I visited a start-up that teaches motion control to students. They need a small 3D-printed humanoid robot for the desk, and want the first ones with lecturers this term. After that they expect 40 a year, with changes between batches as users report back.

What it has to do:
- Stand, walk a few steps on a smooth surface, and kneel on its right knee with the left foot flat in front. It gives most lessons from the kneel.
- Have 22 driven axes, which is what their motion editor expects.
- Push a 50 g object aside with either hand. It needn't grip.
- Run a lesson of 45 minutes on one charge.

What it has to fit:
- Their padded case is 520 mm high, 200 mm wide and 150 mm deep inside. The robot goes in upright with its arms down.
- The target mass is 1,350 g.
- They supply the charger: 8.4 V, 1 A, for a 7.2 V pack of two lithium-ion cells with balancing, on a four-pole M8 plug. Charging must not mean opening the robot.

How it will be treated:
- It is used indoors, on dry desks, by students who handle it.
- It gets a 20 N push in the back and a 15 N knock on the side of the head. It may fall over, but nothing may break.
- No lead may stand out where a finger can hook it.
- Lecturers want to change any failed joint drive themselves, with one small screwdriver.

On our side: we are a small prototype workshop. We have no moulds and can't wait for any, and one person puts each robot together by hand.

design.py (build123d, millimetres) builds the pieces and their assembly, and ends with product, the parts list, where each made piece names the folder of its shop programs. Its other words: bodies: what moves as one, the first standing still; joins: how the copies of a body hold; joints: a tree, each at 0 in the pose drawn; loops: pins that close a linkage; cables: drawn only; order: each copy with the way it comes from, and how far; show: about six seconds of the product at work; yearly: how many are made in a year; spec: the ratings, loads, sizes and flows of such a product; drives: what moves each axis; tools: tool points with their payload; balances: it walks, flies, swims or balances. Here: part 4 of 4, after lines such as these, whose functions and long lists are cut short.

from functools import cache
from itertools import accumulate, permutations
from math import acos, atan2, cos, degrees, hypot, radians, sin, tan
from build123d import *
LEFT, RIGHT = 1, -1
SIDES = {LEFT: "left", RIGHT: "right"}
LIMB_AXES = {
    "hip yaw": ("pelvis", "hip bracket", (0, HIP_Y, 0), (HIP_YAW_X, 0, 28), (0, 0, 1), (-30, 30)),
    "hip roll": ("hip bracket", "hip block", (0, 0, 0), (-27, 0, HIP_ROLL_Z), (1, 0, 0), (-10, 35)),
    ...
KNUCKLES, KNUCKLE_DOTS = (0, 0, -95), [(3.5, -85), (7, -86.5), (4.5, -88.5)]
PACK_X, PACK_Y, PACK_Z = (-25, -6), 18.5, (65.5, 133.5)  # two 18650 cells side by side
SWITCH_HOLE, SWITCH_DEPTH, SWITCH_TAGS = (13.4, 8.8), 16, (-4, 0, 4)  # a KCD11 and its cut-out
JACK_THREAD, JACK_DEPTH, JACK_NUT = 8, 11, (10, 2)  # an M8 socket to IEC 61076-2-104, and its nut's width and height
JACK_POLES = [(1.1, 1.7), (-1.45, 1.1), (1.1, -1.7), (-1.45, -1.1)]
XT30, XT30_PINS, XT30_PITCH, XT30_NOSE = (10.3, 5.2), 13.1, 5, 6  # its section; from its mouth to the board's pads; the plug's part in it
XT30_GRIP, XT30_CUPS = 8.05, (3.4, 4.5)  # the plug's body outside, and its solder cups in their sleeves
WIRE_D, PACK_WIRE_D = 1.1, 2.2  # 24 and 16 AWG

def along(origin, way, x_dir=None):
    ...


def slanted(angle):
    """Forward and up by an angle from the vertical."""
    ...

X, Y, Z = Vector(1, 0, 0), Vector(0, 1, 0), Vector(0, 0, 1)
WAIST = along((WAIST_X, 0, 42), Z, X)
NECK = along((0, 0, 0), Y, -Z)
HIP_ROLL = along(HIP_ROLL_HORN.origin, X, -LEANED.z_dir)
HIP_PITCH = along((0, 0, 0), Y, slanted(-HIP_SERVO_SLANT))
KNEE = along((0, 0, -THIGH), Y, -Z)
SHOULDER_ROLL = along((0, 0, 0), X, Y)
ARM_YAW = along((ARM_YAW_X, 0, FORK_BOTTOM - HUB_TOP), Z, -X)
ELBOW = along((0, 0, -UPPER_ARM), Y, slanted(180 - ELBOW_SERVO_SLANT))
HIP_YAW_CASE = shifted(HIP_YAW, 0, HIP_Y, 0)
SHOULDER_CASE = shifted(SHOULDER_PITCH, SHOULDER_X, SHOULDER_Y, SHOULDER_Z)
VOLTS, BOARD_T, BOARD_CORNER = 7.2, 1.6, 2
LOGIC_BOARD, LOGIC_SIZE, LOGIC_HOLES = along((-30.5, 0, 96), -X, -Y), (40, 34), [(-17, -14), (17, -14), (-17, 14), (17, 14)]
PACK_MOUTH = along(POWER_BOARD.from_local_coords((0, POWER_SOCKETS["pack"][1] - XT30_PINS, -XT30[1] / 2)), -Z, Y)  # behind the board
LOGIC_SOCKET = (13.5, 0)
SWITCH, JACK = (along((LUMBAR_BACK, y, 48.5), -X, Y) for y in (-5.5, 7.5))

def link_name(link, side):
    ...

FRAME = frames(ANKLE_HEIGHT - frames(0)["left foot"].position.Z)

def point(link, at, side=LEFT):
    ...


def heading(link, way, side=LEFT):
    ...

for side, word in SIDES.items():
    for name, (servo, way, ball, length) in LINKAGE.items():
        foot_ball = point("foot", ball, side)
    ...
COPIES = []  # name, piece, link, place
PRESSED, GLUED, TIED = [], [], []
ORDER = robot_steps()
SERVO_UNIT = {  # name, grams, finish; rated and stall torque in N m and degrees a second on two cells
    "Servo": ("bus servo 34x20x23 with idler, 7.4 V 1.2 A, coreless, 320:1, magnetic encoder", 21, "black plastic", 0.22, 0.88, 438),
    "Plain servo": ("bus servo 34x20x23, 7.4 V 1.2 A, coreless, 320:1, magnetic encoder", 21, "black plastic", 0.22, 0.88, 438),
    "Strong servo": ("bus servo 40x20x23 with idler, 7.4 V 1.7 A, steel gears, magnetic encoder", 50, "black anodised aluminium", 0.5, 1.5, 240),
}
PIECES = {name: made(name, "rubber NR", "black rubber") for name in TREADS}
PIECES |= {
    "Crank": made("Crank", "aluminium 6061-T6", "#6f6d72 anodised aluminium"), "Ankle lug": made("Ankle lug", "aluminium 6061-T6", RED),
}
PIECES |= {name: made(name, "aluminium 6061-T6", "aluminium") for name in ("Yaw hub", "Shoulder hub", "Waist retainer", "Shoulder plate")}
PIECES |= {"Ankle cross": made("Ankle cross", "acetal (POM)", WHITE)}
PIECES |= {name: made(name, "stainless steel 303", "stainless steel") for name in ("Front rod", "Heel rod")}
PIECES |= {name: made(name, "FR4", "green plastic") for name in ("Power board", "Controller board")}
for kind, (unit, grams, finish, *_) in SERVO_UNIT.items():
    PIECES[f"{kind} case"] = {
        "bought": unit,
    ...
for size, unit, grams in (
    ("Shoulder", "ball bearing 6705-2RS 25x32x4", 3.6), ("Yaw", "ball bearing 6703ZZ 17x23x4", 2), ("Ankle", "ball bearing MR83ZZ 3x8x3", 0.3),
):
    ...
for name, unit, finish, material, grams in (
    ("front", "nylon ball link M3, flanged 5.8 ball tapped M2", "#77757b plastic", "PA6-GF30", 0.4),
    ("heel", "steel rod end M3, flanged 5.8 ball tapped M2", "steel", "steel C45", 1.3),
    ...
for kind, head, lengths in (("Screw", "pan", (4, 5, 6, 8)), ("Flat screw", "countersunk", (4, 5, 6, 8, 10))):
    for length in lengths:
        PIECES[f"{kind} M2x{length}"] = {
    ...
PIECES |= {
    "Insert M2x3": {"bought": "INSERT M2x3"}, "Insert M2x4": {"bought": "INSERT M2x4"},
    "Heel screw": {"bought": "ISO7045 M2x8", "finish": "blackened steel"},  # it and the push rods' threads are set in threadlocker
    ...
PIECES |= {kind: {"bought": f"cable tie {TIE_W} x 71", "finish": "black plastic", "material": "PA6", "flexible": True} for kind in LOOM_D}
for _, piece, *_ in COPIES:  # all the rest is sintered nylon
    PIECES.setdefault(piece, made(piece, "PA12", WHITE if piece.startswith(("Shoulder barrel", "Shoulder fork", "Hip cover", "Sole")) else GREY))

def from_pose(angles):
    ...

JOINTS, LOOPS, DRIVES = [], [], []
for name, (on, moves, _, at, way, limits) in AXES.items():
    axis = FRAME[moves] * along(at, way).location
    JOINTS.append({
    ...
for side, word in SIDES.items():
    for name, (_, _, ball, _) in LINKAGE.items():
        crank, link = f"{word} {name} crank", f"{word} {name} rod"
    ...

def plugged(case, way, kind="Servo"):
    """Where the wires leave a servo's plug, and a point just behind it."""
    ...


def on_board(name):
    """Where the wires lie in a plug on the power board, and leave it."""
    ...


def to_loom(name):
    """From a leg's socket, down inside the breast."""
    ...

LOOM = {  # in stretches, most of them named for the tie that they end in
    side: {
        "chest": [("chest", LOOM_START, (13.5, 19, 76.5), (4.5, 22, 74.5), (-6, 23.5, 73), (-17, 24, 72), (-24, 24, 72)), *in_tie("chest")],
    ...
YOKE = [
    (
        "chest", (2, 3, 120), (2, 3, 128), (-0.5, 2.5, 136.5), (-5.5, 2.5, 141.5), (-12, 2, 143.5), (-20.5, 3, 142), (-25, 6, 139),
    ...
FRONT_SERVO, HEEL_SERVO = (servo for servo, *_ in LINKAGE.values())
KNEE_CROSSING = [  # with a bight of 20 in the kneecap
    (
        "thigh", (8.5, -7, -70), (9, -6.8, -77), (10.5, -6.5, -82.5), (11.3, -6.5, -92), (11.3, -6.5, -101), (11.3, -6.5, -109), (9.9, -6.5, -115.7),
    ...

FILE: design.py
# To which servo: its way to the loom, the first and last stretch in it, and its way on. The first named lies in the loom's middle.
LEG_LEADS = {
    "front ankle": (to_loom("ankle"), "chest", "end", KNEE_CROSSING),
    "knee": (to_loom("knee"), "chest", "end", [("thigh", (4, -7, -70), (-4, -7, -77), *plugged(KNEE, 1, "Strong servo")[::-1])]),
    "hip pitch": (
        to_loom("hip pitch"), "chest", "gusset",
        [("hip block", (4.5, -7, -31.5), (9.5, -7, -30), *plugged(HIP_PITCH, -1, "Strong servo")[::-1])],
    ),
    "hip roll": (
        [("pelvis", *plugged(HIP_YAW_CASE, -1), (-31.5, 34, 55.5), (-33, 26, 55.5), (-36, 20.5, 53.5))], "pelvis", "bracket",
        [(
            "hip bracket", (-48, -13, 7), (-51, -16, 9), (-51, -17, 13.5), (-48.5, -17, 18.5), (-42.5, -16.5, 22.5), (-36.5, -15, 22),
            *plugged(HIP_ROLL, -1, "Strong servo")[::-1],
        )],
    ),
    "hip yaw": (
        to_loom("hip yaw"), "chest", "pelvis",
        [(
            "pelvis", (-38, 13, 41), (-34.5, 11, 39.5), (-30.5, 10, 41.5), (-29, 11.5, 46), (-30.5, 16, 51), (-31, 20.5, 54),
            *plugged(HIP_YAW_CASE, 1)[::-1],
        )],
    ),
}
WAIST_LEAD = (
    [("chest", *on_board("waist"), (36.5, 12, 114.5), (39.5, 10, 109), (39, 8, 101.5), (35, 7.5, 93.5), (29, 10, 86))], "chest", "pelvis",
    [("pelvis", (-40, 12.5, 42), (-36.5, 9, 40), (-29, 7, 39), (-22, 6.5, 37), *plugged(WAIST, 1)[::-1])],
)
PANEL_LEAD = (
    [("chest", *on_board("panel"), (35.5, 1, 111.5), (37, 2.5, 105), (33.5, 5.5, 94.5), (27.5, 9.5, 85.5))], "chest", "pelvis",
    [("pelvis", (-40.5, 13.5, 42), (-38, 9.5, 39), (-31.5, 5, 38), (-27, 2.5, 40))],
)
ARM_LEADS = {  # to which servo: its way to the yoke, and its way on
    "shoulder roll": (
        [("chest", *plugged(SHOULDER_CASE, -1), (-0.5, 8, 99), (0, 4.5, 98.5), (0.5, 2, 101), (0.5, 2, 105))],
        [("shoulder", (-4, -26, 10), *plugged(SHOULDER_ROLL, 1)[::-1])],
    ),
    "arm yaw": (  # with a bight of 45 in the drum
        [(
            "chest", *on_board("arm"), (34, 19.5, 115.5), (35.5, 23, 109.5), (33, 26.5, 102.5), (27, 29, 96.5), (20, 28, 92), (15.5, 24.5, 90),
            (9.5, 15.5, 90.5), (6, 7, 95.5), (4.5, 4, 100), (3.5, 3.5, 110),
        )],
        [
            (
                "shoulder", (4.5, -28.5, 5.5), (4, -30, -2.5), (1.5, -30.5, -5.5), (-3.5, -30.5, -6), (-7, -30, -2.5), (-7.5, -30, 0.5),
                (-4, -29.5, 4.5), (1, -29, 3), (2.5, -28.5, -1), (1, -27.5, -7), (-1, -25.5, -10.5), (-1.5, -18.5, -13), (0, -14, -13),
                (5, -9, -15.5),
            ),
            ("fork", (9, -7, -21), (8.5, -7.5, -27)),
            ("upper arm", (8.3, -10.2, -33), (9.5, -11.3, -38), (12.3, -11.2, -48), (14.5, -9.5, -53.5), *plugged(ARM_YAW, 1)[::-1]),
        ],
    ),
}
LIMB_LEADS = {
    "heel ankle": [(
        "shin", *plugged(FRONT_SERVO, -1), (-6.5, -10, -63), (-10, -10, -72), (-12, -10, -90), (-11, -10, -96.5), (-6.5, -10, -98),
        *plugged(HEEL_SERVO, -1)[::-1],
    )],
    "shoulder pitch": [(
        "chest", *on_board("shoulder"), (33.5, 24.5, 115.5), (34.5, 26.5, 110), (30.5, 28.5, 102.5), (25.5, 29, 98.5), (17.5, 27, 93.5),
        (13.5, 23, 92), (10.5, 17.5, 92.5), (11, 13, 95.5), *plugged(SHOULDER_CASE, 1)[::-1],
    )],
    "elbow": [("upper arm", *plugged(ARM_YAW, -1), (14.3, 6.3, -58.5), (11, 4, -61.2), (6, -1, -62), (2.5, -6, -63.5), *plugged(ELBOW, -1)[::-1])],
}
TRUNK_LEADS = {
    "link": [(
        "chest", *on_board("link"), (36.5, 3.5, 119), (38.5, 0.5, 116.5), (40, -5, 112.5), (39, -17, 103), (36.5, -22, 98), (32, -26, 92),
        (26, -28, 87.5), (18, -28.5, 85), (6.5, -29, 85.5), (-4.5, -29.5, 88), (-18, -30.5, 92), (-26, -30, 94), (-31.5, -27.5, 95),
        *(LOGIC_BOARD.from_local_coords((LOGIC_SOCKET[0] + run, LOGIC_SOCKET[1], BOARD_T + 2.4)) for run in (8.5, 7)),
    )],
    "neck": [
        (
            "chest", *on_board("neck"), (35.5, -15.5, 114.5), (37, -20, 108.5), (34, -26, 100.5), (28, -29.5, 93), (22.5, -28.5, 88.5),
            (18.5, -23.5, 86.5), (16.5, -16, 89), (14.5, -9, 96), (11, -3.5, 108.5), (9, -1, 120), (8.5, -1, 131), (6, -4, 145),
        ),
        ("head", (-18, -6, 6), (-17.5, -6, 17), (-14, -6.5, 23), (-9, -7, 23.3), *plugged(NECK, 1)[::-1]),
    ],
}
SENSE_LEAD = [(
    "chest", (PACK_X[1], 0, 82), (6, -3.5, 83), (16, -6.5, 84.5), (27, -5, 88.5), (35, -3, 94.5), (38.5, -3, 99.5), (39, -4, 108), (35, -6, 118),
    *on_board("sense")[::-1],
)]
SWITCH_ENDS = [SWITCH.from_local_coords((x, 0, -SWITCH_DEPTH)) for x in SWITCH_TAGS]
JACK_ENDS = [JACK.from_local_coords((*pole, -JACK_DEPTH)) for pole in JACK_POLES]
GROUND_LINK = [("pelvis", SWITCH_ENDS[1], (-29, -3.5, 52), (-29.5, 1, 53), (-32.5, 5, 51), JACK_ENDS[3])]
PACK_BEND, PACK_CUP = 7, PACK_MOUTH.offset(XT30_GRIP + XT30_CUPS[1]).origin
PACK_LEAD = [Vector(PACK_X[1], 0, 72), Vector(2, 0, 70), *(PACK_CUP + (Vector(slanted(a)) - X) * PACK_BEND for a in (180, 150, 120, 90))]
# Where wires lie in a bundle, close packed, from its middle outward.
LAY = sorted(
    ((WIRE_D * (u + v / 2 - 0.5), WIRE_D * (v - 1 / 3) * sin(radians(60))) for u in range(-3, 4) for v in range(-3, 4)),
    key=lambda spot: (round(hypot(*spot), 1), atan2(*spot)),
)


def strands(runs, side=LEFT, spots=LAY[:3]):
    """Wires side by side along a way."""
    way = [(link_name(link, side), point(link, at, side)) for link, *points in runs for at in points]
    steps = [(end - start).normalized() for (_, start), (_, end) in zip(way, way[1:])]
    across, laid = heading(runs[0][0], X + Y + Z, side), [[] for _ in spots]
    for (link, at), before, after in zip(way, steps[:1] + steps, steps + steps[-1:]):
        ahead = (before + after).normalized()
        across = (across - ahead * across.dot(ahead)).normalized()
        for strand, spot in zip(laid, spots):
            strand.append([link, along(at, ahead, across).from_local_coords(spot)])
    return laid


def led_on(*stretches):
    """Each wire of a stretch runs on in the nearest of the next."""
    whole = stretches[0]
    for stretch in stretches[1:]:
        nearest = min(permutations(stretch), key=lambda order: sum((a[-1][1] - b[0][1]).length ** 2 for a, b in zip(whole, order)))
        whole = [a + b for a, b in zip(whole, nearest)]
    return whole


def through_loom(lead, side, first_spot, count=3):
    before, first, last, after = lead
    counts = [sum(len(run) - 1 for run in runs) for runs in LOOM[side].values()]
    starts, ends = (dict(zip(LOOM[side], accumulate(each))) for each in ([0, *counts], counts))
    laid = strands(sum(LOOM[side].values(), []), side, LAY[first_spot:first_spot + count])
    return led_on(strands(before, side, LAY[:count]), [wire[starts[first]:ends[last]] for wire in laid], strands(after, side, LAY[:count]))


def cables(laid, d=WIRE_D):
    return [{"d": d, "finish": "black plastic", "through": strand} for strand in laid]


# Supply. Pack, 7.2 V, 30 A at most > XT30 > power board, which has three rails, each behind a fuse and a MOSFET:
#   left and right servo rail, 7.2 V, 15 A fuse: each 6 A at rated load, and 14.7 A with all its eleven servos stalled;
#   logic rail, 7.2 V, 0.1 A, 0.5 A resettable fuse, by the link lead to the controller's 3.3 V regulator, its ESP32-C3 and its MPU-6050.
# The stop switch is off in the middle; one way it turns on the logic alone, the other way logic and servos.
# The charge socket is keyed for a 2S balance charger, 8.4 V 1 A, and takes no common adapter's plug. Its shrouded poles are ground,
#   the pack's plus and its middle tap, each behind a resettable fuse, and its thermistor; the sense lead brings these last two from the pack.
# Each servo holds its own driver, encoder, current limit and heat cut-out; there are no brakes.
# The controller's half-duplex port reaches them all by the link lead. Bus leads have three wires (ground, rail, data), 24 AWG in PTFE.
# A rail has seven JST EH sockets of 3 A, each behind a 3 A resettable fuse of its own. Their currents with every servo stalled:
#   hip yaw > hip roll servo, 2.9 A; hip pitch servo, 1.7 A; knee servo, 1.7 A; front > heel ankle servo, 2.4 A;
#   shoulder pitch > shoulder roll servo, 2.4 A; arm yaw > elbow servo, 2.4 A; waist servo on the left rail or neck servo on the right, 1.2 A
WIRES = []
for side in SIDES:
    for k, lead in enumerate(LEG_LEADS.values()):
        WIRES += through_loom(lead, side, 3 * k)
    for k, (before, after) in enumerate(ARM_LEADS.values()):
        WIRES += led_on(strands(before, side), strands(YOKE, side, LAY[3 * k:3 * k + 3]), strands(after, side))
    WIRES += [wire for runs in LIMB_LEADS.values() for wire in strands(runs, side)]
WIRES += through_loom(WAIST_LEAD, LEFT, 3 * len(LEG_LEADS)) + [wire for runs in TRUNK_LEADS.values() for wire in strands(runs)]
# run, ground, logic alone; charge, middle tap, thermistor; ground goes on from the switch to the socket
TO_PANEL = [
    strands([("pelvis", (-25.5, end.Y / 2 - 1, 44.5), (end.X + 3.5, end.Y, end.Z - 0.5), end)], spots=[(0, 0)])[0]
    for end in SWITCH_ENDS + JACK_ENDS[:3]
]
WIRES += led_on(through_loom(PANEL_LEAD, RIGHT, 3 * len(LEG_LEADS), 6), TO_PANEL) + strands(GROUND_LINK, spots=[(0, 0)])
WIRES += strands(SENSE_LEAD, spots=LAY[:2])
PACK_WIRES = [[["chest", point("chest", at + Y * XT30_PITCH / 2, side)] for at in PACK_LEAD] for side in SIDES]
CABLES = cables(WIRES) + cables(PACK_WIRES, PACK_WIRE_D)


def limb(word, angles):
    return {f"{word} {axis}": angle for axis, angle in angles.items()}


def both(angles):
    return limb("left", angles) | limb("right", angles)


def legs(left, right):
    return limb("left", dict(zip(LIMB_AXES, left))) | limb("right", dict(zip(LIMB_AXES, right)))


GUARD = {"shoulder pitch": 85, "shoulder roll": 30, "arm yaw": -15, "elbow": 100}
PUNCH = {"shoulder pitch": 115, "shoulder roll": 15, "arm yaw": -70, "elbow": 10}
WING = {"shoulder pitch": 0, "shoulder roll": 85, "elbow": 10}
CHEER = {"shoulder pitch": 110, "shoulder roll": 75, "arm yaw": 10, "elbow": 80}
LEANING = (8, -9, 63, 138, -33, -7)
SHOW = [
    ({"neck pitch": 5, "waist yaw": 0} | both({"shoulder roll": 55, "arm yaw": 10}), 0.5),
    ({"neck pitch": -15} | both(GUARD) | legs((20, -7, 124, 100, 10, 0), (14, -3, 61, 143, -4, 10)), 0.6),
    ({"waist yaw": 25} | limb("right", PUNCH) | legs((10, -5, 122, 89, -11, 1), (24, -7, 59, 143, -4, 7)), 0.6),
    ({"waist yaw": -25} | both(GUARD) | limb("left", PUNCH) | legs((30, -9, 119, 99, -1, -4), (6, 1, 62, 143, -4, 8)), 0.8),
    ({"waist yaw": 0} | both(GUARD) | legs((21, -7, 120, 94, -5, -2), (13, -1, 58, 132, -34, 6)), 0.7),
    ({"neck pitch": 25} | legs((21, -6, 124, 89, -16, -1), (11, -5, 67, 143, -34, -1)), 0.5),
    ({"waist yaw": -20} | limb("right", WING) | legs((24, 0, 121, 86, -14, -9), LEANING), 0.6),
    (legs((22, -5, 117, 65, -23, -3), LEANING), 0.5),
    (legs((21, -8, 111, 45, -23, 0), LEANING), 0.5),
    ({"neck pitch": -20, "waist yaw": 0} | both(CHEER) | legs((19, -10, 114, 54, -17, 2), (11, -5, 61, 136, -33, -1)), 1),
]

# Hip and knee at stall, a shove that topples it, and a knock on the head.
LOADS = [{"joint": f"left {axis}", "newton_metres": SERVO_UNIT["Strong servo"][4]} for axis in ("hip roll", "hip pitch", "knee")]
LOADS += [{"on": "Back shell-1", "newtons": 20, "way": X}, {"on": "Head front-1", "newtons": 15, "way": Y}]

JOINS = {
    "press": PRESSED, "glue": GLUED, "tie": TIED, "snap": [("Stop switch-1", "Lumbar cover-1")], "solder": [("Pack socket-1", "Power board-1")],
}

product = {
    "name": "Small 3D-printed humanoid robot",
    "yearly": 40,
    "pieces": PIECES,
    "bodies": {link: [name for name, _, on, _ in COPIES if on == link] for link in FRAME},
    "joins": [[*pair, how] for how, pairs in JOINS.items() for pair in pairs],
    "joints": JOINTS,
    "loops": LOOPS,
    "drives": DRIVES,
    "cables": CABLES,
    "tools": [{"on": f"Fist {word}-1", "at": point("forearm", KNUCKLES, side), "payload_kg": 0.05} for side, word in SIDES.items()],
    "balances": True,
    "order": ORDER,
    "show": [{"move": from_pose(angles), "seconds": seconds} for angles, seconds in SHOW],
    "spec": {
        "grams": 1350,
        "volts": VOLTS,
        "loads": LOADS,
    },
}
